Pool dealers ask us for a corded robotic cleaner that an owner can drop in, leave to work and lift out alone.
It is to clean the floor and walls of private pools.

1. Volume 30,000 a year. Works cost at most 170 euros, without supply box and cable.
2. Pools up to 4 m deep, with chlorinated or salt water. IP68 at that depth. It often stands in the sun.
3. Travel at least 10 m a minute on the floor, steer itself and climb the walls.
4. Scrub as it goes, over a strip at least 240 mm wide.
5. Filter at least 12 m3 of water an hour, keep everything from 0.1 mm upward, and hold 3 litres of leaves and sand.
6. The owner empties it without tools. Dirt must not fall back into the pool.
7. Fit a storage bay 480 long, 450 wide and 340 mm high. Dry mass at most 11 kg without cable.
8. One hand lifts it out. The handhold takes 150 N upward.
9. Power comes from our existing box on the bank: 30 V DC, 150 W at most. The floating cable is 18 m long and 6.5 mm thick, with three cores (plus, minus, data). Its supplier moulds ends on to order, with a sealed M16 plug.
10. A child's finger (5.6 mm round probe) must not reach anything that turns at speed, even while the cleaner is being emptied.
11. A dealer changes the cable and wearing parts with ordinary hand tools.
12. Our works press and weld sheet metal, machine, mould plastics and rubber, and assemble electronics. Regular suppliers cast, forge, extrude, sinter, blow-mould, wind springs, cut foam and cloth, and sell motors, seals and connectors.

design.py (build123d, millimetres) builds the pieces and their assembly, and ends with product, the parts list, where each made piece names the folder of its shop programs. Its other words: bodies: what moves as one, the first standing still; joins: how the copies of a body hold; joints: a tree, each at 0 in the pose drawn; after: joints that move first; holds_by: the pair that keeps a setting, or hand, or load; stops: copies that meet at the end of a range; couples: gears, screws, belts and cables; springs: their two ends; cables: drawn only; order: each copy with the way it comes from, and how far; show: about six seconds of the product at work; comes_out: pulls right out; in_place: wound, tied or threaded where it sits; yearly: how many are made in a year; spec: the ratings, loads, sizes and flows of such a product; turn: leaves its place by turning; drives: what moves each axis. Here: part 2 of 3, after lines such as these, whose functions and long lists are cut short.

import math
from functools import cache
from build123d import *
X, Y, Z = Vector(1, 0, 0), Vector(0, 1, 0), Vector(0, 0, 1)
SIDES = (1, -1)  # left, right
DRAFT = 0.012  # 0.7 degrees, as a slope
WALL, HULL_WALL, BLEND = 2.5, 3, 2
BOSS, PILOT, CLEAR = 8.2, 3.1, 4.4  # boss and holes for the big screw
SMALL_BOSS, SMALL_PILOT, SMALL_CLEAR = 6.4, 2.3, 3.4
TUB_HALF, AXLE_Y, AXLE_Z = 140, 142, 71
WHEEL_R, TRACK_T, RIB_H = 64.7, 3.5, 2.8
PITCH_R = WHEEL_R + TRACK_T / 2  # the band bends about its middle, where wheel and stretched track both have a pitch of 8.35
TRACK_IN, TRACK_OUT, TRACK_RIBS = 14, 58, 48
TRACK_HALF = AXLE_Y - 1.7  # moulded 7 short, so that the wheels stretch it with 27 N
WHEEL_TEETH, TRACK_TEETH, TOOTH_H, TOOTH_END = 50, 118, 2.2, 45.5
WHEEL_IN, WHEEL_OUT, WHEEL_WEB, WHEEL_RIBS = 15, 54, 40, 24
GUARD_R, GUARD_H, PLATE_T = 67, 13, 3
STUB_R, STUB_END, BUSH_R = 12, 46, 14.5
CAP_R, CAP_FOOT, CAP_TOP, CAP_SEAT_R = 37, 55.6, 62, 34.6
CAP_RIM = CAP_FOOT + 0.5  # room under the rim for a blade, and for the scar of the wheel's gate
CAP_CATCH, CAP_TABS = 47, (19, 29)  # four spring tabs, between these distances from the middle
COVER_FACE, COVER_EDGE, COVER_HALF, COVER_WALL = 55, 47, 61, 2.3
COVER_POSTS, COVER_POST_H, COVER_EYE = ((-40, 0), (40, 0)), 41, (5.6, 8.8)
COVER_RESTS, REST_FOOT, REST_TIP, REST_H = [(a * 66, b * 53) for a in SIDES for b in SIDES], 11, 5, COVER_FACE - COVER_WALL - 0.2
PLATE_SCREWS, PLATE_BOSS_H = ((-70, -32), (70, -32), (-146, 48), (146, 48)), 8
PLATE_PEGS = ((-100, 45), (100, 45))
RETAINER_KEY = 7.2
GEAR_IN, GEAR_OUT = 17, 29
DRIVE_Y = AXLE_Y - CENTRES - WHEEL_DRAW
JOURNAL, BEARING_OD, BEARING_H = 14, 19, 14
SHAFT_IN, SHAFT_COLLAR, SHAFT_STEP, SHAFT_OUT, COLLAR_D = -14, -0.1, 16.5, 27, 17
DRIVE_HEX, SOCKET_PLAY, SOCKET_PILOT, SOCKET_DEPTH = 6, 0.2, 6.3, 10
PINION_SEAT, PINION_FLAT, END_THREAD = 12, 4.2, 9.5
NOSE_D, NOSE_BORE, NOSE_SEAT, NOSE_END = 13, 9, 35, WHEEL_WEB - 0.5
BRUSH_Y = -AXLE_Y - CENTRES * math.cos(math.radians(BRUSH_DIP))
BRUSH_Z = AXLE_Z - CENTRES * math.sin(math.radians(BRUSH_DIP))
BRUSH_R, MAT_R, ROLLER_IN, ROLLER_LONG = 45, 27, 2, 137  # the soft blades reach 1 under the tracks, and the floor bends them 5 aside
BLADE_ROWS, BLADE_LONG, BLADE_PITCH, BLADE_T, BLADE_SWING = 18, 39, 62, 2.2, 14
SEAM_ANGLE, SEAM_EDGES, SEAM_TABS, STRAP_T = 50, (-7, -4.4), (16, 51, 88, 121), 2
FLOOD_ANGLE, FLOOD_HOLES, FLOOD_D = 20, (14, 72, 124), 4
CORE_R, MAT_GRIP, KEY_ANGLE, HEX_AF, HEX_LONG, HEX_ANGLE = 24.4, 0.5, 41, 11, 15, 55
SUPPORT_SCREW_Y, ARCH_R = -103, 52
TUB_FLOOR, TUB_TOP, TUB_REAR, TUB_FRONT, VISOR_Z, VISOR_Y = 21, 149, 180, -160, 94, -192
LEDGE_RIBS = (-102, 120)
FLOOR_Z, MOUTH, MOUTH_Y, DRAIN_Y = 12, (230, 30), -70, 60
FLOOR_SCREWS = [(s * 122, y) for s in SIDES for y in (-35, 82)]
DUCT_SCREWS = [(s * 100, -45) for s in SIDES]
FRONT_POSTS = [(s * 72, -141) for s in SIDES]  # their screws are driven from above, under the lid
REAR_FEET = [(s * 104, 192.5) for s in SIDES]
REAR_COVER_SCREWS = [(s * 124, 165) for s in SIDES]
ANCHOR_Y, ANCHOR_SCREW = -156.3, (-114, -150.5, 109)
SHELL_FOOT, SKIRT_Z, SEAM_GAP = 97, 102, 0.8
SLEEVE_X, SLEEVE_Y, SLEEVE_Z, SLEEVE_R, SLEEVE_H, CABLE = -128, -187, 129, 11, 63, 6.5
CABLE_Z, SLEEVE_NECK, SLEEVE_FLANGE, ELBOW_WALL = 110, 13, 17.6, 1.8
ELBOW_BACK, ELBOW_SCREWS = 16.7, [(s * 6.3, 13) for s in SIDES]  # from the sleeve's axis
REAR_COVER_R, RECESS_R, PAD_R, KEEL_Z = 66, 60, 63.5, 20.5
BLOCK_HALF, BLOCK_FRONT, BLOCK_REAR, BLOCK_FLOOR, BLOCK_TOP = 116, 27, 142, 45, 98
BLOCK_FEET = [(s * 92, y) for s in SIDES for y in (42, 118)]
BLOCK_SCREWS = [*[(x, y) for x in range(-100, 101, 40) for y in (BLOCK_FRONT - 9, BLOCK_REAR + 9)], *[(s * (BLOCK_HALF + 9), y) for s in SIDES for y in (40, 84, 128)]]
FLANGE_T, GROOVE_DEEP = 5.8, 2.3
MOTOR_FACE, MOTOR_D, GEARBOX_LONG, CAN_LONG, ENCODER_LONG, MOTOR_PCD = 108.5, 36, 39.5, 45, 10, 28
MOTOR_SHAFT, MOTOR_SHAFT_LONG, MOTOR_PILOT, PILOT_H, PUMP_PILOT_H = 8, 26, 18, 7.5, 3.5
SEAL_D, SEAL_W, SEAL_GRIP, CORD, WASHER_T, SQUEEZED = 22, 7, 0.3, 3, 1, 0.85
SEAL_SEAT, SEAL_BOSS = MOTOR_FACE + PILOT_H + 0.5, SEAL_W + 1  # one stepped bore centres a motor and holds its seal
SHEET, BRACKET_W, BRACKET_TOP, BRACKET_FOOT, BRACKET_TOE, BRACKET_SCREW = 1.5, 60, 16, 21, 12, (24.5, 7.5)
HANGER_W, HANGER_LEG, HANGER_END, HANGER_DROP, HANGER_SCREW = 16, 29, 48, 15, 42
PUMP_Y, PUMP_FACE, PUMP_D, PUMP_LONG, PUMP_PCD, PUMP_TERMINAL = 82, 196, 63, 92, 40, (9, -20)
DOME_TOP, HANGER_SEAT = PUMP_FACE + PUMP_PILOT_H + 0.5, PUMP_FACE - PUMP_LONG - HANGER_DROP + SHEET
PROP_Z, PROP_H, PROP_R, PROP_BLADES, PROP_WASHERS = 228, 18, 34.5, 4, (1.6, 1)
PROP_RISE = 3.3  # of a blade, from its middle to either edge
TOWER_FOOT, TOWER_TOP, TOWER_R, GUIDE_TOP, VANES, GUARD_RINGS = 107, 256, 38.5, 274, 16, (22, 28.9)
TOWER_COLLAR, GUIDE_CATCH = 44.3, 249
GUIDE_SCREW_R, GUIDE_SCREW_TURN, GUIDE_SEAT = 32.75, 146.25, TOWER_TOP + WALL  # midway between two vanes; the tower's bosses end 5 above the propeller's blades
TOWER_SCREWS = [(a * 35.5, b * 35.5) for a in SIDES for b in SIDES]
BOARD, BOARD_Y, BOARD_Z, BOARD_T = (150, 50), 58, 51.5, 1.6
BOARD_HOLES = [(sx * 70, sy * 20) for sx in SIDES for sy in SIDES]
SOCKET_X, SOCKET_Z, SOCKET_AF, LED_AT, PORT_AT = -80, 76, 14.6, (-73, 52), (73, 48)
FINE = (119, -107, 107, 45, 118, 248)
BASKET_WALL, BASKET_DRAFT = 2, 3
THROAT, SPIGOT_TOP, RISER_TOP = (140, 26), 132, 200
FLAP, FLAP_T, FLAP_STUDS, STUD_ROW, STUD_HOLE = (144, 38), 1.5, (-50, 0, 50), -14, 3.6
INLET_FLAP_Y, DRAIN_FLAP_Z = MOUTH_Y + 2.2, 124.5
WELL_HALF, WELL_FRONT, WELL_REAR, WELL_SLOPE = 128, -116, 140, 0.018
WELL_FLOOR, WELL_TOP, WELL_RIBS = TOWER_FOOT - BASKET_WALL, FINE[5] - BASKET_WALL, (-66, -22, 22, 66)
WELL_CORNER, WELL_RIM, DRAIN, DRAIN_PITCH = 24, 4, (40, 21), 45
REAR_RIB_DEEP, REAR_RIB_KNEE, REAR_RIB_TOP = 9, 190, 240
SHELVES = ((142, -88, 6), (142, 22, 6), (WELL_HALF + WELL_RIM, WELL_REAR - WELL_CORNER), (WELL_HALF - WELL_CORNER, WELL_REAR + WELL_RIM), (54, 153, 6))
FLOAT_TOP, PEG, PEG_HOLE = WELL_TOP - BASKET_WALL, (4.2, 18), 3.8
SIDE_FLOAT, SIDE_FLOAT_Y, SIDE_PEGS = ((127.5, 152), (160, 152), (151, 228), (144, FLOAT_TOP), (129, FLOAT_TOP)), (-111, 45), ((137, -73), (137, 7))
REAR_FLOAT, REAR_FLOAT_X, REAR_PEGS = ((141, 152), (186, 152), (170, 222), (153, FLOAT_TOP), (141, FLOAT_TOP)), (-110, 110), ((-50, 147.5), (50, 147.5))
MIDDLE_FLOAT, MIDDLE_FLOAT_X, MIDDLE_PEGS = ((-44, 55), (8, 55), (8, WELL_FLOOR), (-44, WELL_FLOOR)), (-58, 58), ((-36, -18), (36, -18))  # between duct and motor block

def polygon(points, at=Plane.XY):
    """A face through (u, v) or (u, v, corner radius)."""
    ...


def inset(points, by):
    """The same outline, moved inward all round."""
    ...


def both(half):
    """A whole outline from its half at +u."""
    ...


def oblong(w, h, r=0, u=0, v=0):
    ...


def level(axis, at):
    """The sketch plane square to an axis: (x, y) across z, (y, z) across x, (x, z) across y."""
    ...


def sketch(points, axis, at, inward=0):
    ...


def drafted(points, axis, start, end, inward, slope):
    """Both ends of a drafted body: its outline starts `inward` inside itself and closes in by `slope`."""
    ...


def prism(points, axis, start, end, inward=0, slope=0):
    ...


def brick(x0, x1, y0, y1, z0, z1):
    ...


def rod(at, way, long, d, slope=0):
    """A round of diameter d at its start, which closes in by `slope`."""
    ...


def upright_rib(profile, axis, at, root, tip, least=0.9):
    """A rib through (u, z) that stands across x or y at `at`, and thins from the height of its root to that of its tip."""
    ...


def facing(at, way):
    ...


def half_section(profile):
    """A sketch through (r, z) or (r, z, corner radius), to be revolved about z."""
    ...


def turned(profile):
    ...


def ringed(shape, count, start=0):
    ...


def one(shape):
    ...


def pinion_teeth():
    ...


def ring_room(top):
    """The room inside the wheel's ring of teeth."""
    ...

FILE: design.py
@cache
def make_wheel():
    with BuildPart() as wheel:
        web, hub = WHEEL_WEB, BUSH_R + 0.2
        revolve(half_section([(hub, WHEEL_IN + 0.3), (hub + 2.3, WHEEL_IN + 0.3), (hub + 2.6, web), (CAP_SEAT_R + 2.2, web), (CAP_SEAT_R + 2.4, 52.8), (45, 49.8), (45, GEAR_IN - 0.4),
                    (53.5, GEAR_IN - 0.4), (53.8, web), (60.2, web), (60.5, WHEEL_IN), (WHEEL_R - 0.3, WHEEL_IN), (WHEEL_R, TOOTH_END + 0.8), (WHEEL_R - 0.1, WHEEL_OUT), (62.7, WHEEL_OUT), (62.5, TOOTH_END + 2.5), (60.4, TOOTH_END + 1.5),
                    (60.3, web + WALL), (53.9, web + WALL), (53.6, 49.5, 1), (CAP_R + 0.5, CAP_FOOT - 0.1), (CAP_SEAT_R - 0.1, CAP_FOOT - 0.1), (CAP_SEAT_R - 0.5, 54), (CAP_SEAT_R - 0.58, CAP_CATCH + 0.7), (CAP_SEAT_R, CAP_CATCH),
                    (CAP_SEAT_R - 0.06, web + WALL), (hub + 2.3, web + WALL), (hub + 2.2, STUB_END - 0.3), (hub - 0.3, STUB_END - 0.3)]), Axis.Z)
        add(ring_room(52) & turned([(42, 10), (55, 10), (55, 46), (42, 50.95)]), mode=Mode.SUBTRACT)
        fin = prism(oblong(20.5, 1.7, 0, 53, 0), "z", web + 1, WHEEL_OUT, 0, DRAFT) & turned([(42, 52.4), (52.8, 48.6), (52.8, web), (64, web), (64, WHEEL_OUT - 0.8), (42, WHEEL_OUT)])
        with PolarLocations(0, WHEEL_RIBS):
            add(one(fin))
        groove = prism([(WHEEL_R - TOOTH_H - 0.2, -1.4), (WHEEL_R + 1, -2.6), (WHEEL_R + 1, 2.6), (WHEEL_R - TOOTH_H - 0.2, 1.4)], "z", TOOTH_END + 0.3, WHEEL_IN - 1, 0, -0.009)
        with PolarLocations(0, WHEEL_TEETH):
            add(groove, mode=Mode.SUBTRACT)
    return wheel.part


def along_track(part):
    """The place that lies on the inner face, that part of the way round the track's pitch line from its rearmost point; its x points outward."""
    arc, run = math.pi * PITCH_R, 2 * TRACK_HALF
    s = (part * 2 * (arc + run) + arc / 2) % (2 * (arc + run))
    flip, s = divmod(s, arc + run)
    place = Pos(TRACK_HALF) * Rot(0, 0, math.degrees(s / PITCH_R) - 90) if s < arc else Pos(TRACK_HALF - s + arc) * Rot(0, 0, 90)
    return Rot(0, 0, 180 * flip) * place * Pos(WHEEL_R)


@cache
def make_track():
    with BuildPart() as track:
        with BuildSketch(level("z", TRACK_IN)):
            SlotCenterToCenter(2 * TRACK_HALF, 2 * (WHEEL_R + TRACK_T))
            SlotCenterToCenter(2 * TRACK_HALF, 2 * WHEEL_R, mode=Mode.SUBTRACT)
        extrude(amount=TRACK_OUT - TRACK_IN)
        top = TRACK_T + RIB_H
        rib = prism([(TRACK_T - 1, -4.6), (top, -1.8), (top, 1.8), (TRACK_T - 1, 4.6)], "z", TRACK_IN, TRACK_OUT) & prism([(0, TRACK_IN), (top - 0.01, TRACK_IN), (top - 0.01, TRACK_OUT - 7), (TRACK_T + 0.4, TRACK_OUT), (0, TRACK_OUT)], "y", -6, 6)
        tooth = prism([(0.5, -2), (-TOOTH_H, -1.1), (-TOOTH_H, 1.1), (0.5, 2)], "z", TRACK_IN, TOOTH_END)
        add([along_track((k + 0.5) / TRACK_RIBS) * one(rib) for k in range(TRACK_RIBS)] + [along_track(k / TRACK_TEETH) * tooth for k in range(TRACK_TEETH)])
    return track.part


@cache
def make_hub_cap():
    with BuildPart() as cap:
        revolve(half_section([(0, CAP_TOP - 2), (6, CAP_TOP - 1.5, 20), (11.5, CAP_TOP, 3), (30, CAP_TOP - 0.3, 9), (CAP_R, CAP_RIM + 1), (CAP_R, CAP_RIM), (CAP_SEAT_R + 0.4, CAP_RIM), (CAP_SEAT_R + 0.3, CAP_FOOT), (CAP_SEAT_R - 0.55, CAP_FOOT), (CAP_SEAT_R - 0.66, CAP_CATCH + 0.7),
                    (CAP_SEAT_R - 0.08, CAP_CATCH), (CAP_SEAT_R - 0.12, CAP_CATCH - 0.8), (CAP_SEAT_R - 1, CAP_CATCH - 3), (CAP_SEAT_R - 1.9, CAP_CATCH - 3), (CAP_SEAT_R - 2.1, 56.6), (29, CAP_TOP - 2.3, 6), (11.8, CAP_TOP - 2), (6, CAP_TOP - 3.5), (0, CAP_TOP - 4)]), Axis.Z)
        near, far = CAP_TABS  # the skirt is cut back to four tabs, whose 40 degree faces let go under a blade
        add([prism([(a, CAP_FOOT), (b, CAP_FOOT), (b + 0.2, CAP_CATCH - 4), (a - 0.2, CAP_CATCH - 4)], "x", -40, 40) for a, b in ((-40, -far), (-near, near), (far, 40))], mode=Mode.SUBTRACT)
    return cap.part


@cache
def make_wheel_bush():
    with BuildPart() as bush:
        revolve(half_section([(STUB_R + 0.18, GUARD_H), (18, GUARD_H), (18, WHEEL_IN), (BUSH_R, WHEEL_IN), (BUSH_R - 0.3, STUB_END - 0.6), (BUSH_R - 0.7, STUB_END), (STUB_R - 0.15, STUB_END)]), Axis.Z)
        with PolarLocations(0, 2, 90):  # notches for the stub axle's lugs
            add(brick(14.8, 19, -1.2, 1.2, GUARD_H - 1, WHEEL_IN + 1), mode=Mode.SUBTRACT)
    return bush.part


@cache
def make_wheel_retainer():
    with BuildPart() as retainer:
        revolve(half_section([(CLEAR / 2, STUB_END), (17.5, STUB_END), (17.5, STUB_END + WALL, 0.8), (CLEAR / 2, STUB_END + WALL)]), Axis.Z)
        add([rod((s * RETAINER_KEY, 0, STUB_END), -Z, 2.5, 2.8, 0.05) for s in SIDES])
    return retainer.part


def bearing_spots():
    """Drive and brush bearings; the plate has both at each end, and so fits either side."""
    return [(s * u, v) for s in SIDES for u, v in ((DRIVE_Y, 0), (-BRUSH_Y, BRUSH_Z - AXLE_Z))]


def stub_room():
    return turned([(0, -1), (STUB_R - 2.3, -1), (STUB_R - 2.8, STUB_END - 3), (BOSS / 2, STUB_END - 3), (BOSS / 2 - 0.2, STUB_END - 13), (0, STUB_END - 13)])


def post_room():
    return rod((0, 0, -1), Z, COVER_POST_H - 1.5, 16, 0.03)


def cover_rest():
    """A cross of two ribs. One stands behind each corner of the side cover, so that a push on its edge doesn't lever its hooks out"""
    side = both([(REST_FOOT / 2, PLATE_T - 1), (REST_TIP / 2, REST_H)])
    return [upright_rib(side, axis, 0, PLATE_T - 1, REST_H, 1) for axis in "xy"]


@cache
def make_side_plate():
    with BuildPart() as plate:
        with BuildSketch():
            SlotCenterToCenter(2 * AXLE_Y, 2 * GUARD_R)
        extrude(amount=GUARD_H, taper=1)
        with BuildSketch(level("z", PLATE_T)):
            SlotCenterToCenter(2 * AXLE_Y, 2 * (GUARD_R - 2.8))
        extrude(amount=GUARD_H, taper=-1, mode=Mode.SUBTRACT)
        ribs = [prism(oblong(1.8, 2 * GUARD_R - 3, 0, u, 0), "z", PLATE_T - 1, 10, 0, DRAFT) for u in (-84, -20, 20, 84)] + [prism(oblong(260, 1.8, 0, 0, v), "z", PLATE_T - 1, 10, 0, DRAFT) for v in (-45, 22)]
        gusset = prism(oblong(7, 2, 0, 14, 0), "z", PLATE_T - 1, GUARD_H, 0, DRAFT)
        stub = [turned([(0, 1), (STUB_R + 0.12, 1), (STUB_R - 0.33, STUB_END - 0.5), (STUB_R - 0.8, STUB_END), (0, STUB_END)]), *ringed(gusset, 6, 30), *ringed(brick(15.1, 17.3, -0.85, 0.85, GUARD_H - 1, WHEEL_IN - 0.2), 2, 90)]
        add(ribs + [Pos(s * AXLE_Y) * part for s in SIDES for part in stub])
        add([rod((u, v, 1), Z, BEARING_H - 1, BEARING_OD + 5.2, DRAFT) for u, v in bearing_spots()] + [rod((u, v, 1), Z, PLATE_BOSS_H + WALL - 1, BOSS + 5.4, DRAFT) for u, v in PLATE_SCREWS])
        add([rod((u, v, 1), Z, COVER_POST_H - 1, 19, 0.03) for u, v in COVER_POSTS] + [rod((u, v, 0), -Z, 2.5, 4.4, 0.04) for u, v in PLATE_PEGS])
        with Locations(*COVER_RESTS):
            add(cover_rest())
        add([Pos(s * AXLE_Y) * stub_room() for s in SIDES] + [Pos(u, v) * post_room() for u, v in COVER_POSTS], mode=Mode.SUBTRACT)
        holes = [rod((u, v, BEARING_H), -Z, BEARING_H, BEARING_OD, 0.009) for u, v in bearing_spots()]
        holes += [hole for u, v in PLATE_SCREWS for hole in (rod((u, v, 0), Z, PLATE_BOSS_H, BOSS + 0.8, DRAFT), rod((u, v, 0), Z, 14, CLEAR))]  # cups over the tub's bosses
        holes += [rod((s * AXLE_Y, 0, STUB_END), -Z, 14, PILOT + 0.15, DRAFT) for s in SIDES] + [rod((s * AXLE_Y + k * RETAINER_KEY, 0, STUB_END), -Z, 4, 3.1) for s in SIDES for k in SIDES]
        holes += [brick(u - 13, u - 9, v - 1.4, v + 1.4, BEARING_H - 2.5, BEARING_H + 1) for u, v in bearing_spots()]  # notches for the bearings' lugs
        add(holes + [prism(oblong(*COVER_EYE, 0.3, u, v), "z", COVER_POST_H - 3, COVER_POST_H + 1) for u, v in COVER_POSTS], mode=Mode.SUBTRACT)
    return plate.part


def side_cover_skin(inward, foot=COVER_EDGE):
    slab = prism(oblong(220, 2 * COVER_HALF, 1), "z", foot, COVER_FACE - inward, inward + 0.03 * (foot - COVER_EDGE), 0.03)
    arch = turned([(0, 20), (WHEEL_R + 1 + inward, 20), (WHEEL_R + 2 + inward, 50 - 0.7 * inward), (WHEEL_R + 13 + inward, COVER_FACE + 0.5 - 0.7 * inward), (0, COVER_FACE + 0.5 - 0.7 * inward)])
    return one(slab - [Pos(s * AXLE_Y) * arch for s in SIDES])


@cache
def make_side_cover():
    with BuildPart() as cover:
        add(side_cover_skin(0))
        fillet(cover.faces().sort_by(Axis.Z)[-1].edges(), 1.5)
        add(side_cover_skin(COVER_WALL, COVER_EDGE - 1), mode=Mode.SUBTRACT)
        edge, under, root = COVER_EYE[1] / 2, COVER_POST_H - WALL - 0.1, COVER_FACE - 1
        hook = [(edge - 1.5, root), (edge + 0.7, root), (edge + 0.55, COVER_POST_H + 0.6), (edge - 0.1, COVER_POST_H + 0.6), (edge - 0.1, under), (edge + 0.5, under - 0.25), (edge + 0.48, under - 0.8), (edge - 0.5, under - 3), (edge - 1.3, under - 3)]
        with Locations(*COVER_POSTS):  # two hooks in each post, and two ribs that stand on it
            for s in SIDES:
                add(prism([(s * v, z) for v, z in hook], "x", 0.3 - COVER_EYE[0] / 2, COVER_EYE[0] / 2 - 0.3))
                add(prism(oblong(1.3, 9, 0, s * 6, 0), "z", COVER_POST_H, root, 0, -DRAFT))
    return cover.part


@cache
def make_outer_bearing():
    with BuildPart() as bearing:
        bore, seat = JOURNAL / 2 + 0.15, BEARING_OD / 2 + 0.02
        revolve(half_section([(bore + 0.4, 0.2), (seat - 0.55, 0.2), (seat - 0.12, 1), (seat, BEARING_H), (11.5, BEARING_H), (11.5, BEARING_H + 2), (bore + 0.5, BEARING_H + 2), (bore + 0.15, BEARING_H + 1.5), (bore - 0.02, BEARING_H / 2 + 1), (bore + 0.15, 0.6)]), Axis.Z)
        add(brick(-11.3, -9, -1.2, 1.2, BEARING_H - 2.2, BEARING_H + 1))  # lug against turning
    return bearing.part


@cache
def make_drive_shaft():
    """It floats: loose on the motor's hexagon and rocking in its bearing's waist, it takes up 0.5 of offset. Collar and pinion keep it in that bearing, and the wheel's web keeps all three in the side plate."""
    with BuildPart() as shaft:
        r, seat, collar, bore, floor = JOURNAL / 2, PINION_SEAT / 2, COLLAR_D / 2, SOCKET_PILOT / 2, SHAFT_IN + SOCKET_DEPTH + 2
        revolve(half_section([(bore + 0.8, SHAFT_IN), (collar - 0.5, SHAFT_IN), (collar, SHAFT_IN + 0.5), (collar, SHAFT_COLLAR - 0.3), (collar - 0.3, SHAFT_COLLAR), (r, SHAFT_COLLAR), (r, SHAFT_STEP - 0.5), (r - 0.5, SHAFT_STEP),
                              (seat, SHAFT_STEP), (seat, SHAFT_OUT - 0.5), (seat - 0.5, SHAFT_OUT), (2, SHAFT_OUT), (2, SHAFT_OUT - END_THREAD), (1.65, SHAFT_OUT - END_THREAD), (1.65, SHAFT_OUT - END_THREAD - 3),
                              (0, SHAFT_OUT - END_THREAD - 4), (0, floor + 1.9), (bore, floor), (bore, SHAFT_IN + 0.8)]), Axis.Z)
        extrude(sketch(hexagon(DRIVE_HEX + SOCKET_PLAY), "z", SHAFT_IN), SOCKET_DEPTH, Z, mode=Mode.SUBTRACT)
        add(brick(PINION_FLAT, 8, -8, 8, GEAR_IN + 1, GEAR_OUT), mode=Mode.SUBTRACT)  # flat for the pinion
    return shaft.part


@cache
def make_drive_pinion():
    with BuildPart() as pinion:
        add(pinion_teeth())
        flat = prism(oblong(4, 14, 0, PINION_FLAT + 2.2, 0), "z", GEAR_IN + 1.2, SHAFT_OUT, 0, -0.01)
        add(rod((0, 0, GEAR_IN), Z, SHAFT_OUT - GEAR_IN, PINION_SEAT + 0.3, 0.01) - flat, mode=Mode.SUBTRACT)
        loft(drafted(oblong(2.2, 5.6, 1, 7.6, 0), "z", GEAR_IN, SHAFT_OUT - 1, 0, DRAFT), ruled=True, mode=Mode.SUBTRACT)  # evens the wall behind the flat
        add(rod(Z * GEAR_OUT, Z, NOSE_END - GEAR_OUT, NOSE_D, DRAFT))  # nose, which the wheel's web stops; the screw's head is sunk in it
        chamfer(pinion.faces().sort_by(Axis.Z)[-1].edges(), 0.4)
        add([rod(Z * SHAFT_OUT, Z, NOSE_SEAT - SHAFT_OUT, CLEAR + 0.2, DRAFT), rod(Z * NOSE_SEAT, Z, NOSE_END - NOSE_SEAT, NOSE_BORE, -DRAFT)], mode=Mode.SUBTRACT)
    return pinion.part


def hexagon(af):
    return [(af / math.sqrt(3) * math.cos(k * math.pi / 3), af / math.sqrt(3) * math.sin(k * math.pi / 3)) for k in range(6)]


@cache
def make_brush_gear():
    with BuildPart() as gear:
        add(pinion_teeth())
        revolve(half_section([(0, -1), (JOURNAL / 2 - 0.5, -1), (JOURNAL / 2 - 0.17, -0.5), (JOURNAL / 2, GEAR_IN), (0, GEAR_IN)]), Axis.Z)
        loft(drafted(hexagon(HEX_AF - 0.2), "z", -1, -1 - HEX_LONG, 0, 0.009), ruled=True)
        revolve(half_section([(0, -17), (SMALL_CLEAR / 2, -17), (SMALL_CLEAR / 2, 2 - HEX_LONG), (3.2, 2 - HEX_LONG), (3.4, 0), (4.4, 1), (4.6, GEAR_IN + 2.5), (7.6, GEAR_IN + 2.5), (7.8, GEAR_OUT + 1), (0, GEAR_OUT + 1)]), Axis.Z, mode=Mode.SUBTRACT)
    return gear.part


# ---------------------------------------------------------------- brush: z runs from the middle of the robot outward

def core_r(z):
    return CORE_R - 0.009 * z


def key_section(play=0):
    return [(core_r(z) + out, z) for z, out in ((0, -1), (0, 1.3 + play), (12, 1.3 + play), (15 + play, -1))]


def flood_holes(s):
    return [rod((s * 15, 0, z), X * s, 15, FLOOD_D + 0.8, -0.009) for z in FLOOD_HOLES]


@cache
def make_roller_core():
    with BuildPart() as core:
        end, floor = ROLLER_LONG, ROLLER_LONG - HEX_LONG
        revolve(half_section([(core_r(0) - 2.1, 0), (core_r(0), 0), (core_r(end), end), (SMALL_PILOT / 2 - 0.1, end), (SMALL_PILOT / 2 + 0.1, floor - 9), (SMALL_BOSS / 2, floor - 9), (SMALL_BOSS / 2 + 0.1, floor - WALL),
                              (8, floor - WALL), (8.2, end - WALL), (core_r(end) - WALL, end - WALL), (core_r(0) - WALL, 0.5)]), Axis.Z)
        add(ringed(Solid.revolve(half_section(key_section()), 8, Axis.Z), 4, KEY_ANGLE))  # keys that drive the mat
        add(flood_holes(1) + flood_holes(-1), mode=Mode.SUBTRACT)  # under the mat's holes: air out, water in
        with PolarLocations(14.6, 6):
            add(rod(Z * (end + 1), -Z, WALL + 2, 8, DRAFT), mode=Mode.SUBTRACT)
        add(prism(hexagon(HEX_AF), "z", end, floor, 0, 0.009).rotate(Axis.Z, -HEX_ANGLE), mode=Mode.SUBTRACT)
    return core.part


def blade_spans(row):
    """Where the blades of one row begin and end; from row to row they swing to and fro."""
    first = 19 + BLADE_SWING * (1 - math.cos(2 * math.pi * row / 9)) - BLADE_PITCH
    spans = [(max(first + k * BLADE_PITCH, 0.5), min(first + k * BLADE_PITCH + BLADE_LONG, ROLLER_LONG - 0.5)) for k in range(4)]
    return [(a, b) for a, b in spans if b - a > 7]


def brush_mat(buttoned):
    """A slit sleeve that is opened, laid round its core and buttoned; its straps are moulded standing up."""
    def band(section, a, b):
        return Solid.revolve(half_section(section), b - a, Axis.Z).rotate(Axis.Z, a)

    with BuildPart() as mat:
        end, start = (SEAM_ANGLE + edge for edge in SEAM_EDGES)
        top, button = MAT_R + STRAP_T, end + 11
        add(band([(core_r(0) - MAT_GRIP, 0), (MAT_R, 0), (MAT_R, ROLLER_LONG), (core_r(ROLLER_LONG) - MAT_GRIP, ROLLER_LONG)], start, end + 360))
        taper = prism([(MAT_R - 1, -BLADE_T / 2), (BRUSH_R + 1, 0.4 - BLADE_T / 2), (BRUSH_R + 1, BLADE_T / 2 - 0.4), (MAT_R - 1, BLADE_T / 2)], "z", 0, ROLLER_LONG)
        for row in range(1, BLADE_ROWS):
            blades = [one(prism([(MAT_R - 1, a), (BRUSH_R, a, 1.5), (BRUSH_R, b, 1.5), (MAT_R - 1, b)], "y", -2, 2) & taper) for a, b in blade_spans(row + 4)]
            add([blade.rotate(Axis.Z, SEAM_ANGLE + 360 * row / BLADE_ROWS) for blade in blades])
        for z in SEAM_TABS:  # a strap on one edge is bent over the other, and a barbed tab is pulled through its slit
            if buttoned:
                slit = brick(MAT_R - 1, top + 1, -1.3, 1.3, z - 4.2, z + 4.2).rotate(Axis.Z, button)
                add([band(oblong(3, 18, 0, top - 1.5, z), end - 5, end), one(band(oblong(STRAP_T - 0.1, 18, 0, top - STRAP_T / 2 + 0.05, z), end - 1, end + 21) - slit)])
            else:
                add((brick(MAT_R - 1, top + 10.3, -STRAP_T - 0.1, -0.1, z - 9, z + 9) - brick(top + 4.1, top + 6.7, -3, 1, z - 4.2, z + 4.2)).rotate(Axis.Z, end))
            add(prism([(r, z + v) for v, r in both([(4, MAT_R - 1), (4, top + 0.1), (5.5, top + 0.1), (5.5, top + 1.2), (2.5, top + 6)])], "y", -1.1, 1.1).rotate(Axis.Z, button))
        add([band(key_section(0.02), a, a + 8) for a in range(FLOOD_ANGLE + KEY_ANGLE, 360, 90)], mode=Mode.SUBTRACT)
        aside = (MAT_R - 1) * math.sin(math.radians(FLOOD_ANGLE))
        add([rod((s * 19, s * aside, z), X * s, 7.5, FLOOD_D) for s in SIDES for z in FLOOD_HOLES], mode=Mode.SUBTRACT)
    return mat.part


@cache
def make_brush_mat():
    return brush_mat(True)


@cache
def make_middle_support():
    """About the brush's axis: x runs back to the tub, y up. Its rim lies in the tub's arch, which takes the floor's push and a knock on the nose."""
    with BuildPart() as support:
        back, under = SUPPORT_SCREW_Y - BRUSH_Y, TUB_FLOOR - BRUSH_Z
        extrude(sketch([(0, 12), (50, 7), (51.6, 4), (53.3, under - 0.2), (back - 5, under - 0.2), (back - 5, under - 8, 2), (44, under - 8, 6), (0, -14)], "z", -1.5), 3, Z)
        revolve(half_section([(0, -1.5), (MAT_R - 2, -1.5), (MAT_R - 2, 1.5), (0, 1.5)]), Axis.Z)
        rim = ARCH_R - 0.05
        fin = half_section([(15, -1.5), (rim - 2.6, -1.5), (rim - 2.5, -6), (rim - 0.1, -6), (rim, 0), (rim - 0.1, 6), (rim - 2.5, 6), (rim - 2.6, 1.5), (15, 1.5)])
        add(Solid.revolve(fin, 68, Axis.Z).rotate(Axis.Z, 6))
        r = core_r(0) - WALL - 0.2
        spigot = turned([(r - 2, 1), (r, 1), (r - 0.13, 12), (r - 0.7, 13), (r - 1.8, 13)])
        add([spigot, spigot.mirror(Plane.XY), brick(back - 9, back + 6, under - 3, under, -7, 7)])
        add([rod((back, under + 1, 0), -Y, 5, CLEAR), rod(Z * -2, Z, 4, 24)], mode=Mode.SUBTRACT)
    return support.part


# ---------------------------------------------------------------- chassis

def tub_profile(inward):
    """The tub from the side: floor, rear wall, and the arch over the brush."""
    r, top = ARCH_R + inward, TUB_TOP + inward
    arch = [Vector(BRUSH_Y + r * math.cos(math.radians(a)), BRUSH_Z + r * math.sin(math.radians(a))) for a in (5, 42, 83 if not inward else 80)]
    line = [arch[2], Vector(TUB_FRONT + (inward + 0.15 if inward else 1.2), top), Vector(TUB_REAR + 0.5 - inward, top), Vector(TUB_REAR - 1 - inward, 42 + inward / 2),
            Vector(150 - inward / 3, TUB_FLOOR + inward), Vector(-112 + inward, TUB_FLOOR + inward), arch[0]]
    return level("x", -TUB_HALF) * Face(Wire([Edge.make_three_point_arc(*arch), *[Edge.make_line(a, b) for a, b in zip(line, line[1:])]]))


def tub_room():
    return one(Solid.extrude(tub_profile(HULL_WALL), X * 2 * TUB_HALF) & prism(both([(TUB_HALF - 3.6, TUB_FLOOR), (TUB_HALF - 2.4, TUB_TOP + 4)]), "y", -200, 200))


def tub_side_holes():
    spots = [(u, v, 4.6) for u, v in PLATE_PEGS] + [(DRIVE_Y, 0, COLLAR_D + 1.6)]
    pilots = [rod((s * (TUB_HALF + PLATE_BOSS_H), u, AXLE_Z + v), X * -s, PLATE_BOSS_H + 5, PILOT + 0.2, 0.009) for s in SIDES for u, v in PLATE_SCREWS]
    return pilots + [rod((s * (TUB_HALF + 1), u, AXLE_Z + v), X * -s, 6, d) for s in SIDES for u, v, d in spots]


def post_hollows(more=0):
    return [rod((x, y, TUB_TOP - 15 + more), -Z, 50, 4.4 + 2 * more, -0.02) for x, y in FRONT_POSTS]


def foot_cups():
    """They set the motor block's rear feet, and so its shafts, to the side plates: one round, one long."""
    cups = []
    for (x, y), long in zip(BLOCK_FEET[1::2], (0, 1.6)):
        outline, floor = oblong(BOSS - 0.2 + long, BOSS - 0.2, 3.9, x, y), TUB_FLOOR + HULL_WALL
        cups.append(one(prism(outline, "z", floor - 1, floor + 4, -2.2, DRAFT) - prism(outline, "z", floor, floor + 5, 0, -0.02) - prism(outline, "z", floor + 2.4, floor + 4.4, 0, -0.5)))
    return cups


@cache
def make_chassis_tub():
    with BuildPart() as tub:
        inside = TUB_FLOOR + HULL_WALL
        add(Solid.extrude(tub_profile(0), X * 2 * TUB_HALF))
        extrude(sketch([(-150, VISOR_Z + 1), (-163, VISOR_Z), (VISOR_Y + 2.8, VISOR_Z), (VISOR_Y + 2.6, 88), (VISOR_Y + 0.2, 88), (VISOR_Y, SHELL_FOOT, 2.5), (-150, SHELL_FOOT)], "x", -TUB_HALF), 2 * TUB_HALF, X)  # visor
        extrude(sketch(both([(139, -128), (164, -108), (167, 140), (139, 165), (139, TUB_REAR), (120, 197)]), "z", TUB_TOP - HULL_WALL), HULL_WALL, Z)  # ledge under the shell
        add([prism(oblong(2.6, 4, 0, y, TUB_TOP - HULL_WALL - 0.6), "x", s * (TUB_HALF - 1), s * 163.8, 0, 0.009) for s in SIDES for y in LEDGE_RIBS])
        add(tub_room(), mode=Mode.SUBTRACT)
        add([rod((x, y, 33), Z * s, 10 - WALL * (s > 0), BOSS + 0.2, DRAFT) for x, y in REAR_COVER_SCREWS for s in SIDES])
        with Locations(*FLOOR_SCREWS, (0, SUPPORT_SCREW_Y)):
            add(rod(Z * (inside - 1), Z, 12, BOSS, DRAFT))
        add([rod((s * (TUB_HALF - 1), u, AXLE_Z + v), X * s, PLATE_BOSS_H + 1, BOSS, DRAFT) for s in SIDES for u, v in PLATE_SCREWS] + foot_cups())
        posts = [rod(ANCHOR_SCREW, -Z, 20, BOSS - 0.4, -DRAFT), *[rod((x, y, TUB_TOP), -Z, 65, BOSS + 0.4, -0.02) for x, y in FRONT_POSTS]]
        posts += [prism(oblong(1.8, 15, 0, x, y - 10), "z", TUB_TOP - 2, 85, 0, -0.009) for x, y in FRONT_POSTS]
        add([one(post & Pos(0, -1, -1) * tub_room()) for post in posts])
        add([prism(oblong(268, 2, 0, 0, y), "z", inside - 1, inside + 7, 0, DRAFT) for y in (-20, 10, 100)])  # floor ribs
        holes = [rod((x, y, TUB_FLOOR), Z, 12, PILOT) for x, y in (*FLOOR_SCREWS, (0, SUPPORT_SCREW_Y))] + [rod(ANCHOR_SCREW, -Z, 11, PILOT + 0.2, DRAFT)]
        holes += post_hollows() + [rod((x, y, TUB_TOP), -Z, 12.5, PILOT + 0.2, DRAFT) for x, y in FRONT_POSTS]
        holes += [rod((x, y, KEEL_Z), Z, 17, PILOT) for x, y in REAR_COVER_SCREWS] + [rod((x, y, TUB_FLOOR - 1), Z, 5, CLEAR) for x, y in (*BLOCK_FEET, *DUCT_SCREWS)]
        holes += [rod((SLEEVE_X + x, SLEEVE_Y + y, VISOR_Z - 1), Z, 5, SMALL_CLEAR) for x, y in ELBOW_SCREWS] + [rod((x, y, TUB_TOP - 4), Z, 5, CLEAR) for x, y in REAR_FEET]
        holes += [prism(oblong(MOUTH[0] + 5.6, MOUTH[1] + 5.6, 7, 0, MOUTH_Y), "z", TUB_FLOOR - 1, inside + 1)] + [prism(oblong(36, 16, 4, x, DRAIN_Y + 2), "z", TUB_FLOOR - 1, inside + 1) for x in (-44, 0, 44)]
        holes.append(prism([(SLEEVE_X + u, z, r) for u, z, r in both([(3.7, CABLE_Z - 3.7, 3), (6.4, 155, 0)])], "y", TUB_FRONT - 3, TUB_FRONT + 6))  # notch for the cable
        add(holes + tub_side_holes(), mode=Mode.SUBTRACT)
    return tub.part


FLOOR_OUTLINE = both([(11, -94), (11, -110, 2), (135, -110, 6), (135, 104, 6)])


def floor_plate_room():
    return prism(FLOOR_OUTLINE, "z", FLOOR_Z + WALL, TUB_FLOOR + 1, WALL, -0.03)

@cache
def make_floor_plate():
    with BuildPart() as plate:
        loft(drafted(FLOOR_OUTLINE, "z", FLOOR_Z, TUB_FLOOR, 0, -0.03), ruled=True)
        add(floor_plate_room(), mode=Mode.SUBTRACT)
        add([prism(oblong(*MOUTH, 4, 0, MOUTH_Y), "z", FLOOR_Z + 1, TUB_FLOOR + 2.8, -WALL, 0.02), *[rod((x, y, FLOOR_Z + 1), Z, TUB_FLOOR - FLOOR_Z - 1, 13.4, 0.03) for x, y in FLOOR_SCREWS]])
        add([prism(oblong(268, 1.6, 0, 0, y), "z", FLOOR_Z + 1, TUB_FLOOR - 0.3, 0, DRAFT) for y in (-12, 24)])
        loft(drafted(oblong(*MOUTH, 4, 0, MOUTH_Y), "z", FLOOR_Z - 1, TUB_FLOOR + 4, -0.3, 0.02), ruled=True, mode=Mode.SUBTRACT)
        with Locations(*FLOOR_SCREWS):
            add(rod(Z * FLOOR_Z, Z, TUB_FLOOR - FLOOR_Z - WALL, 9, 0.03), mode=Mode.SUBTRACT)
        with Locations(*[(x, y, TUB_FLOOR) for x, y in FLOOR_SCREWS]):
            Hole(CLEAR / 2)
        with Locations((0, DRAIN_Y + 22, FLOOR_Z + WALL)), GridLocations(30, 0, 7, 1):
            Hole(7.5, 5)
        with Locations((-96, 6), (-60, 6), (-22, 6), (22, 6), (60, 6), (96, 6), (-80, -24), (0, -24), (80, -24)):  # air holes
            add(rod(Z * (FLOOR_Z - 1), Z, 4, 5), mode=Mode.SUBTRACT)
    return plate.part


def throat(rows, below=()):
    """A body round the duct's throat, through (how far outside it, z)."""
    outlines = [*below, *[(inset(oblong(*THROAT, 4, 0, MOUTH_Y), -out), z) for out, z in rows]]
    return Solid.make_loft([polygon(outline, level("z", z)).outer_wire() for outline, z in outlines], ruled=True)


def funnel(outward, past=0):
    foot = TUB_FLOOR + HULL_WALL
    return [(inset(oblong(MOUTH[0] + more, MOUTH[1] + more, 4, 0, MOUTH_Y), -outward), z) for more, z in ((2, foot - past), (1.6, foot + 6))]


def duct_room(outward=0, past=1):
    return throat([(2 + outward, WELL_FLOOR - 4), (outward, WELL_FLOOR - 1), (outward - 0.3, SPIGOT_TOP + past)], funnel(outward, past))


@cache
def make_inlet_duct():
    """From the mouth up into the canister"""
    with BuildPart() as duct:
        foot = TUB_FLOOR + HULL_WALL
        add(throat([(4.2, WELL_FLOOR)], funnel(2.2)))  # the well's floor lies shut on its shoulder
        add(throat([(2.3, WELL_FLOOR - 1), (2, SPIGOT_TOP - 6), (0.7, SPIGOT_TOP)]))
        extrude(sketch(oblong(MOUTH[0] + 14, 54, 6, 0, MOUTH_Y + 5), "z", foot), 2.2, Z)
        with Locations(*DUCT_SCREWS):
            add(rod(Z * (foot + 1), Z, 12, BOSS, DRAFT))
        add([prism(oblong(1.8, 43, 0, x, MOUTH_Y), "z", foot + 1, WELL_FLOOR, -0.35, 0.009) for x in (-55, 55)])  # ribs that the well stands on
        add([duct_room(), *[rod((x, y, foot), Z, 11, PILOT) for x, y in DUCT_SCREWS]], mode=Mode.SUBTRACT)
    return duct.part


@cache
def make_duct_lip():
    """It is slid down the duct's spigot onto the well's floor. Its lip is moulded 0.5 higher, and drawn as the fine filter's collar bends it."""
    with BuildPart() as lip:
        foot = WELL_FLOOR + BASKET_WALL
        add(throat([(4, foot), (4.1, foot + 5), (5.2, foot + 12), (4.6, foot + 13)]))
        add([throat([(2.1, foot - 1), (2, foot + 8)]), throat([(3.2, foot + 6.5), (4.35, foot + 14)])], mode=Mode.SUBTRACT)
    return lip.part


@cache
def make_flap():
    """A non-return flap; its barbed studs are pulled through a wall"""
    with BuildPart() as flap:
        extrude(sketch(oblong(*FLAP, 3), "z", 0), FLAP_T, Z)
        neck, wall = STUD_HOLE / 2 - 0.05, -BASKET_WALL - 0.05
        with Locations(*[(x, STUD_ROW) for x in FLAP_STUDS]):
            add(turned([(0, 1), (neck, 1), (neck, wall), (2.5, wall), (2.5, wall - 0.6), (1.2, wall - 4), (0, wall - 4)]))
    return flap.part


def foam_float(section, axis, span, pegs, top=FLOAT_TOP):
    with BuildPart() as block:
        extrude(sketch(section, axis, span[0]), span[1] - span[0], X if axis == "x" else Y)
        with Locations(*[(x, y, top) for x, y in pegs]):
            add(turned([(0, 0), (PEG_HOLE / 2, 0), (PEG_HOLE / 2, -PEG[1] - 1), (0, -PEG[1] - 2.1)]), mode=Mode.SUBTRACT)
    return block.part


@cache
def make_side_float():
    return foam_float(SIDE_FLOAT, "y", SIDE_FLOAT_Y, SIDE_PEGS)


@cache
def make_rear_float():
    return foam_float(REAR_FLOAT, "x", REAR_FLOAT_X, REAR_PEGS)


@cache
def make_middle_float():
    return foam_float(MIDDLE_FLOAT, "x", MIDDLE_FLOAT_X, MIDDLE_PEGS, WELL_FLOOR)


def well_outline():
    return oblong(2 * WELL_HALF, WELL_REAR - WELL_FRONT, WELL_CORNER, 0, (WELL_FRONT + WELL_REAR) / 2)


def well_skin(inward, past=0):
    return prism(well_outline(), "z", WELL_TOP + past, WELL_FLOOR + inward, inward - WELL_SLOPE * past, WELL_SLOPE)


def drain_seat():
    """The outer face of the well's rear wall, at the drain flap; y points down."""
    return Plane((0, WELL_REAR - WELL_SLOPE * (WELL_TOP - DRAIN_FLAP_Z), DRAIN_FLAP_Z), x_dir=X, z_dir=(0, 1, -WELL_SLOPE))


def guide_rib(basket, wall, way, axis, at):
    """It stiffens the wall, and brings the fine filter to within 0.6 of its place before it meets the duct."""
    foot, top = WELL_FLOOR + 1, WELL_TOP - 26
    edge = [(basket - TAPER * (FINE[5] - z) + 0.6, z) for z in (SPIGOT_TOP + 4, foot)]
    root = [(wall - 1.5 - WELL_SLOPE * (WELL_TOP - z), z) for z in (foot, top)]
    return upright_rib([(way * u, z) for u, z in edge + root], axis, at, foot, top)


def rear_rib(x):
    """Inside the rear wall, between two drain windows: it carries the suction on that wall past them into the floor"""
    foot = WELL_FLOOR + 1
    root = [(WELL_REAR - 1.5 - WELL_SLOPE * (WELL_TOP - z), z) for z in (foot, REAR_RIB_TOP)]
    edge = [(root[0][0] - REAR_RIB_DEEP + WELL_SLOPE * (z - foot), z) for z in (REAR_RIB_KNEE, foot)]
    return upright_rib(edge + root, "x", x, foot, REAR_RIB_TOP)


@cache
def make_filter_well():
    with BuildPart() as well:
        add(well_skin(0))
        pegs = [*[(s * x, y) for s in SIDES for x, y in SIDE_PEGS], *REAR_PEGS]
        extrude(sketch(well_outline(), "z", FLOAT_TOP, -WELL_RIM), BASKET_WALL, Z)  # rim
        extrude(sketch(both(SHELVES), "z", FLOAT_TOP), BASKET_WALL, Z)  # shelves that the floats bear up against; they run out to the rear corners, and so stiffen the rim
        add([rod((x, y, FLOAT_TOP + 1), -Z, PEG[1] + 1, PEG[0] + 0.2, 0.009) for x, y in pegs])
        add([rod((x, y, WELL_FLOOR + 1), -Z, PEG[1] + 1, PEG[0] + 0.2, 0.009) for x, y in MIDDLE_PEGS])
        extrude(sketch(both([(70, WELL_FRONT - 10.5, 6), (104, WELL_FRONT - 3), (104, WELL_FRONT + 4)]), "z", FLOAT_TOP), BASKET_WALL, Z)  # against the suction: a wide front rim, and ribs under it
        rib = [(WELL_FRONT - 10, FLOAT_TOP + 1), (WELL_FRONT - 8, 180), (WELL_FRONT + 2.4, 140), (WELL_FRONT + 4, 140), (WELL_FRONT + 4, FLOAT_TOP + 1)]
        add([upright_rib(rib, "x", x, FLOAT_TOP + 1, 140) for x in WELL_RIBS])
        add(well_skin(BASKET_WALL, 1), mode=Mode.SUBTRACT)
        add([guide_rib(FINE[0], WELL_HALF, s, "y", y) for s in SIDES for y in (-74, 0, 74)] + [guide_rib(-FINE[1], -WELL_FRONT, -1, "x", x) for x in (-44, 44)])
        add([rear_rib(s * DRAIN_PITCH / 2) for s in SIDES])
        extrude(sketch(oblong(THROAT[0] + 5.2, THROAT[1] + 5.2, 6.6, 0, MOUTH_Y), "z", WELL_FLOOR), BASKET_WALL, Z, mode=Mode.SUBTRACT)
        holes = [(0, PUMP_Y, PUMP_D + 8.6), (*LED_AT, 12), *[(x, PUMP_Y + y, CLEAR) for x, y in TOWER_SCREWS]]
        add([rod((x, y, WELL_FLOOR - 1), Z, 4, d) for x, y, d in holes], mode=Mode.SUBTRACT)
        drains = [prism(oblong(*DRAIN, 3, k * DRAIN_PITCH, 4), "z", 1, -3) for k in (-1, 0, 1)] + [rod((x, STUD_ROW, 1), -Z, 4, STUD_HOLE) for x in FLAP_STUDS]
        add([drain_seat() * hole for hole in drains], mode=Mode.SUBTRACT)
    return well.part


# ---------------------------------------------------------------- motor block and pump

def block_outline():
    return oblong(2 * BLOCK_HALF, BLOCK_REAR - BLOCK_FRONT, 10, 0, (BLOCK_FRONT + BLOCK_REAR) / 2)


def block_skin(inward, past=0):
    return prism(block_outline(), "z", BLOCK_FLOOR + inward, BLOCK_TOP + past, inward + 0.009 * (AXLE_Z - BLOCK_FLOOR - inward), -0.009)


def block_flange(z0, z1):
    return one(prism(block_outline(), "z", z0, z1, -7) + [rod((x, y, z0), Z, z1 - z0, 11) for x, y in BLOCK_SCREWS])


def motor_screws():
    return [(MOTOR_PCD / 2 * a / math.sqrt(2), MOTOR_PCD / 2 * b / math.sqrt(2)) for a in SIDES for b in SIDES]


def seal_path(z):
    return polygon(inset(block_outline(), -2), level("z", z)).outer_wire()


def seal_bore(pilot):
    """From the seal's shoulder, z outward: a lead-in, the seat, and the bore for a motor's pilot."""
    r, p = SEAL_D / 2, MOTOR_PILOT / 2 + 0.04
    return turned([(0, -pilot), (p, -pilot), (p + 0.03, 0), (r, 0), (r + 0.06, SEAL_W), (r + 0.6, SEAL_BOSS), (r + 0.6, SEAL_BOSS + 1), (0, SEAL_BOSS + 1)])


def drive_bores():
    return [facing((s * SEAL_SEAT, DRIVE_Y, AXLE_Z), X * s) * seal_bore(5) for s in SIDES]


def bracket_screws():
    return [(s * (MOTOR_FACE - BRACKET_SCREW[1]), DRIVE_Y + k * BRACKET_SCREW[0], AXLE_Z - BRACKET_FOOT) for s in SIDES for k in SIDES]


def between_flats(af, d, axis, start, end, u=0, v=0, slope=0):
    """A round with two flats, which keeps a connector or a propeller from turning."""
    along = Y if axis == "y" else Z
    at = Vector(u, start, v) if axis == "y" else Vector(u, v, start)
    return one(rod(at, along, end - start, d, slope) & prism(oblong(af, d + 2, 0, u, v), axis, start, end, 0, slope))


def flange_gussets():
    """Each ties a screw's boss to the wall under the O-ring."""
    web = [(-10.5, BLOCK_TOP - 1), (1, BLOCK_TOP - 1), (1, BLOCK_TOP - 13), (-9.2, BLOCK_TOP - 27), (-10.5, BLOCK_TOP - 27)]
    turns = [(90 - 90 * math.copysign(1, x)) if abs(x) > BLOCK_HALF else math.copysign(90, y - PUMP_Y) for x, y in BLOCK_SCREWS]
    return [Pos(x, y) * Rot(0, 0, turn) * upright_rib(web, "y", 0, BLOCK_TOP - 1, BLOCK_TOP - 27, 1.9) for (x, y), turn in zip(BLOCK_SCREWS, turns)]


def block_ribs(places, z0, z1):
    return [prism(oblong(2, BLOCK_REAR - BLOCK_FRONT - 7, 0, x, (BLOCK_FRONT + BLOCK_REAR) / 2), "z", z0, z1, 0, DRAFT) for x in places]


@cache
def make_motor_housing():
    """No screw passes through its walls: the motors stand on brackets inside."""
    with BuildPart() as housing:
        floor = BLOCK_FLOOR + HULL_WALL
        add([block_skin(0), block_flange(BLOCK_TOP - FLANGE_T, BLOCK_TOP), *flange_gussets()])
        add([rod((x, y, BLOCK_TOP - 1), -Z, 12, BOSS, DRAFT) for x, y in BLOCK_SCREWS] + [rod((x, y, BLOCK_FLOOR + 1), -Z, BLOCK_FLOOR - TUB_FLOOR - 2, BOSS + 0.2, DRAFT) for x, y in BLOCK_FEET])
        add([rod((s * (BLOCK_HALF - 1), DRIVE_Y, AXLE_Z), X * s, SEAL_SEAT + SEAL_BOSS - BLOCK_HALF + 1, SEAL_D + 6.4, DRAFT) for s in SIDES])
        add(rod((SOCKET_X, BLOCK_FRONT + 1, SOCKET_Z), -Y, 1.3, 26))
        add(block_ribs((-82, -56, -28, 0, 28, 56, 82), BLOCK_FLOOR + 1, BLOCK_FLOOR - 9))  # against 4 m of water
        add(block_skin(HULL_WALL, 1), mode=Mode.SUBTRACT)
        add([rod((x, y, floor - 1), way, long, BOSS, DRAFT) for x, y, z in bracket_screws() for way, long in ((Z, z - floor + 1), (-Z, 12))])
        add([rod((x, BOARD_Y + y, floor - 1), way, long, SMALL_BOSS, DRAFT) for x, y in BOARD_HOLES for way, long in ((Z, BOARD_Z - floor + 1), (-Z, 7))])
        add(prism(block_outline(), "z", BLOCK_TOP - GROOVE_DEEP, BLOCK_TOP + 1, -4) - prism(block_outline(), "z", BLOCK_TOP - 3, BLOCK_TOP + 2), mode=Mode.SUBTRACT)  # groove of the O-ring
        holes = [rod((x, y, BLOCK_TOP), -Z, 11.5, PILOT + 0.15, DRAFT) for x, y in BLOCK_SCREWS] + [rod((x, y, TUB_FLOOR + HULL_WALL), Z, 20, PILOT + 0.15, 0.009) for x, y in BLOCK_FEET]
        holes += [rod((x, BOARD_Y + y, BOARD_Z), -Z, 9, SMALL_PILOT) for x, y in BOARD_HOLES] + [rod(at, -Z, 12.5, PILOT + 0.15, DRAFT) for at in bracket_screws()]
        add([*holes, *drive_bores(), between_flats(SOCKET_AF + 0.2, 16.2, "y", BLOCK_FRONT - 2, BLOCK_FRONT + 5, SOCKET_X, SOCKET_Z)], mode=Mode.SUBTRACT)
    return housing.part


def dome_room():
    return rod((0, PUMP_Y, PUMP_FACE + 0.5), -Z, PUMP_FACE - BLOCK_TOP + 10, PUMP_D + 0.6, -0.009)


def hanger_screws():
    return [(s * HANGER_SCREW, PUMP_Y, HANGER_SEAT) for s in SIDES]


@cache
def make_motor_cover():
    with BuildPart() as cover:
        top = BLOCK_TOP + HULL_WALL
        add(block_flange(BLOCK_TOP, top))
        add([rod((0, PUMP_Y, DOME_TOP), -Z, DOME_TOP - top + 1, PUMP_D + 6, -0.009), rod((0, PUMP_Y, DOME_TOP - 1), Z, SEAL_BOSS + 1, SEAL_D + 6.4, DRAFT)])
        add(prism(block_outline(), "z", BLOCK_TOP + 1, BLOCK_TOP - 9, 3, 0.02) - prism(block_outline(), "z", BLOCK_TOP + 2, BLOCK_TOP - 10, 5.6, -0.02))  # lip: it locates the cover and stiffens its edge
        add(prism(block_outline(), "z", top - 1, WELL_FLOOR, -4.6, DRAFT) - prism(block_outline(), "z", top - 2, WELL_FLOOR + 1, -1.6, -DRAFT))  # rib over the O-ring, which the well stands on
        add(block_ribs((-84, -62, -HANGER_SCREW, HANGER_SCREW, 62, 84), BLOCK_TOP + 1, HANGER_SEAT))
        add([rod((x, y, top - 1), way, long, BOSS, DRAFT) for x, y in [*[(u, PUMP_Y + v) for u, v in TOWER_SCREWS], *[at[:2] for at in hanger_screws()]] for way, long in ((Z, WELL_FLOOR - top + 1), (-Z, top - 1 - HANGER_SEAT))])
        add([rod((*PORT_AT, top - 1), Z, 2.5, 11, DRAFT), rod((*PORT_AT, top - 1), -Z, 5, 11, DRAFT)])
        add([Pos(at) * turned([(r, top - 1), (r + 2, top - 1), (r + 1.9, WELL_FLOOR), (r + 0.1, WELL_FLOOR)]) for at, r in (((0, PUMP_Y), 37.2), (LED_AT, 6.6))])  # rings that shut the well's floor
        holes = [dome_room(), Pos(0, PUMP_Y, DOME_TOP) * seal_bore(5), rod((*PORT_AT, BLOCK_TOP - 4), Z, 12, 5.8, -0.015), rod((*LED_AT, BLOCK_TOP - 1), Z, 5, 8.2)]
        holes += [rod((x, y, BLOCK_TOP - 1), Z, 5, CLEAR) for x, y in BLOCK_SCREWS] + [rod(at, Z, 12.3, PILOT + 0.15, DRAFT) for at in hanger_screws()]
        add(holes + [rod((x, PUMP_Y + y, WELL_FLOOR), -Z, 12, PILOT + 0.15, DRAFT) for x, y in TOWER_SCREWS], mode=Mode.SUBTRACT)
    return cover.part


@cache
def make_motor_bracket():
    """About the gear motor's face, z along its shaft."""
    with BuildPart() as bracket:
        side = [(BRACKET_TOP, 0), (BRACKET_TOP, SHEET), (-BRACKET_FOOT, SHEET, 2 * SHEET), (-BRACKET_FOOT, -BRACKET_TOE), (SHEET - BRACKET_FOOT, -BRACKET_TOE), (SHEET - BRACKET_FOOT, 0, SHEET)]
        extrude(sketch(side, "x", -BRACKET_W / 2), BRACKET_W, X)
        Hole(MOTOR_PILOT / 2 + 0.1)
        with Locations(*motor_screws()):
            Hole(SMALL_CLEAR / 2)
        add([rod((s * BRACKET_SCREW[0], -BRACKET_FOOT, -BRACKET_SCREW[1]), Y, SHEET, CLEAR + 0.4) for s in SIDES], mode=Mode.SUBTRACT)
    return bracket.part


@cache
def make_pump_hanger():
    """A stirrup under the pump motor: it takes the weight, the thrust and the torque."""
    with BuildPart() as hanger:
        inner, foot = HANGER_LEG - SHEET, SHEET - HANGER_DROP
        upper = [(HANGER_LEG, 0, 2 * SHEET), (HANGER_LEG, foot, SHEET), (HANGER_END, foot)]
        lower = [(inner, -SHEET, SHEET), (inner, -HANGER_DROP, 2 * SHEET), (HANGER_END, -HANGER_DROP)]
        half = upper + lower[::-1]
        extrude(sketch(half + [(-p[0], *p[1:]) for p in half[::-1]], "y", -HANGER_W / 2), HANGER_W, Y)
        with Locations(*[(s * x, 0) for s in SIDES for x in (PUMP_PCD / 2, HANGER_SCREW)]):
            Hole(CLEAR / 2 + 0.2)
    return hanger.part


def tower_r(z):
    return TOWER_R + 0.011 * (TOWER_TOP - z)


def guide_foot(start, end):
    """A foot for a screw of the flow guide, inside the guide's wall or the tower's."""
    return prism(oblong(8.1, SMALL_BOSS, 1, GUIDE_SCREW_R + 0.2, 0), "z", start, end, 0, DRAFT)


def tower_slots():
    """Too narrow for a child's finger."""
    return [prism(oblong(5, 30, 2, (k - 2.5) * 7.5, PROP_Z - 16), "x", 20, 46, 0, -0.01) for k in range(6)]


@cache
def make_pump_tower():
    with BuildPart() as tower:
        r, under = TOWER_R + 0.45, WELL_TOP - BASKET_WALL
        revolve(half_section([(tower_r(TOWER_FOOT) - WALL, TOWER_FOOT), (48, TOWER_FOOT), (48, TOWER_FOOT + 2.2), (tower_r(TOWER_FOOT), TOWER_FOOT + 2.2), (tower_r(under), under), (TOWER_COLLAR, under),
                              (TOWER_COLLAR, WELL_TOP), (r + 0.05, WELL_TOP), (r - 0.05, TOWER_TOP - 1), (r - 0.6, TOWER_TOP), (TOWER_R - WALL, TOWER_TOP)]), Axis.Z)  # the fine filter's flange lies shut on the collar
        with Locations(*TOWER_SCREWS):
            add(rod(Z * TOWER_FOOT, Z, 2.2, 11))
        with PolarLocations(0, 2):  # catches for the flow guide, 30 degrees both ways
            add(prism([(r - 1, GUIDE_CATCH - 0.5), (r - 0.1, GUIDE_CATCH - 0.5), (r + 0.75, GUIDE_CATCH + 0.9), (r + 0.75, GUIDE_CATCH + 1.3), (r - 0.1, GUIDE_CATCH + 2.8), (r - 1, GUIDE_CATCH + 2.8)], "y", -2.2, 2.2))
        add([slot for one_side in tower_slots() for slot in ringed(one_side, 4)], mode=Mode.SUBTRACT)
        with Locations(*[(x, y, TOWER_FOOT + 3) for x, y in TOWER_SCREWS]):
            Hole(CLEAR / 2, 4)
        with PolarLocations(0, 2, 45):  # notches for the flow guide's lugs
            add(brick(TOWER_R - 4, TOWER_R + 1, -2.3, 2.3, TOWER_TOP - 3, TOWER_TOP + 1), mode=Mode.SUBTRACT)
        with PolarLocations(0, 2, GUIDE_SCREW_TURN):  # bosses for the flow guide's screws, over the propeller's blades
            add(guide_foot(TOWER_TOP, TOWER_TOP - 9.5))
            add(rod((GUIDE_SCREW_R, 0, TOWER_TOP), -Z, 8, SMALL_PILOT + 0.1, 0.009), mode=Mode.SUBTRACT)
    return tower.part


def guide_eyes(reach):
    return [brick(s * TOWER_R, s * reach, -2.5, 2.5, GUIDE_CATCH, GUIDE_CATCH + 3) for s in SIDES]


@cache
def make_flow_guide():
    """Two screws hold it; two spring tabs keep it in place while they are driven. No opening passes a round of 5.6."""
    with BuildPart() as guide:
        r, foot, under = TOWER_R, WELL_TOP + 0.5, TOWER_TOP + 2
        revolve(half_section([(r + 1, foot), (r + 2.1, foot), (r + 2.3, under), (r - 0.5, under + 2), (r - 1, GUIDE_TOP, 1), (r - 3.6, GUIDE_TOP), (r - 2.8, TOWER_TOP), (r + 0.62, TOWER_TOP), (r + 0.72, foot + 0.8)]), Axis.Z)
        revolve(half_section([(7.6, TOWER_TOP + 1), (9.6, TOWER_TOP + 1), (8.6, GUIDE_TOP, 4), (0, GUIDE_TOP), (0, GUIDE_TOP - 2.4), (6.7, GUIDE_TOP - 2.4, 2)]), Axis.Z)
        add([prism(oblong(8, 1.5, 0, s * (r + 1), k * 5.3), "z", TOWER_TOP, foot - 1, 0, -DRAFT) for s in SIDES for k in SIDES] + guide_eyes(r + 4), mode=Mode.SUBTRACT)
        with PolarLocations(0, 2, 45):  # lugs that take the torque of the swirl
            add(brick(r - 2.4, r + 1.2, -2, 2, TOWER_TOP - 2.7, TOWER_TOP + 1))
        with PolarLocations(0, VANES):  # each runs out in a ramp, down which the canister slides
            add(prism(oblong(r - 10.4, 1.5, 0, r / 2 + 3, 0), "z", under, GUIDE_TOP - 3, -0.2, DRAFT))
            add(upright_rib([(r - 2, under), (r + 2.25, under), (r - 1.2, GUIDE_TOP - 1), (r - 2, GUIDE_TOP - 1)], "y", 0, under, GUIDE_TOP - 1, 1.2))
        for ring in GUARD_RINGS:
            revolve(half_section([(ring - 0.8, under), (ring + 0.8, under), (ring + 0.65, GUIDE_TOP - 5), (ring - 0.65, GUIDE_TOP - 5)]), Axis.Z)
        with PolarLocations(0, 2, GUIDE_SCREW_TURN):  # feet for its screws, and the way down to them, which the feet close
            add(guide_foot(TOWER_TOP, GUIDE_SEAT))
            add(rod((GUIDE_SCREW_R, 0, GUIDE_SEAT), Z, 17, 6, -0.009), mode=Mode.SUBTRACT)
            add(rod((GUIDE_SCREW_R, 0, TOWER_TOP - 1), Z, 5, SMALL_CLEAR), mode=Mode.SUBTRACT)
    return guide.part


def blade_section(r, lower=0, wider=0):
    """A blade where it crosses radius r; left-handed, 52 a turn, so that it lifts the water when it turns about +z and its nut tightens."""
    half, t = 2 + 0.34 * r + wider, 1.3
    rise = -PROP_RISE * half / (half - wider)
    mid = PROP_Z + PROP_H / 2
    if lower:
        return polygon([(-half, lower), (half, lower), (half, mid + rise), (-half, mid - rise)], level("x", r)).outer_wire()
    return polygon([(-half, mid - rise - t), (half, mid + rise - t), (half, mid + rise + t), (-half, mid - rise + t)], level("x", r)).outer_wire()


@cache
def make_propeller():
    with BuildPart() as propeller:
        with PolarLocations(0, PROP_BLADES):
            add(one(Solid.make_loft([blade_section(r) for r in (4.4, PROP_R + 1)], ruled=True) & rod((0, 0, PROP_Z), Z, PROP_H, 2 * PROP_R)))
        add(rod((0, 0, PROP_Z), Z, PROP_H, 13, DRAFT))
        add([between_flats(5.38, 6.38, "z", PROP_Z, PROP_Z + PROP_H, slope=0.009), rod((0, 0, PROP_Z), Z, 1.2, 7, 0.3)], mode=Mode.SUBTRACT)
    return propeller.part


# ---------------------------------------------------------------- canister

TAPER = math.tan(math.radians(BASKET_DRAFT))
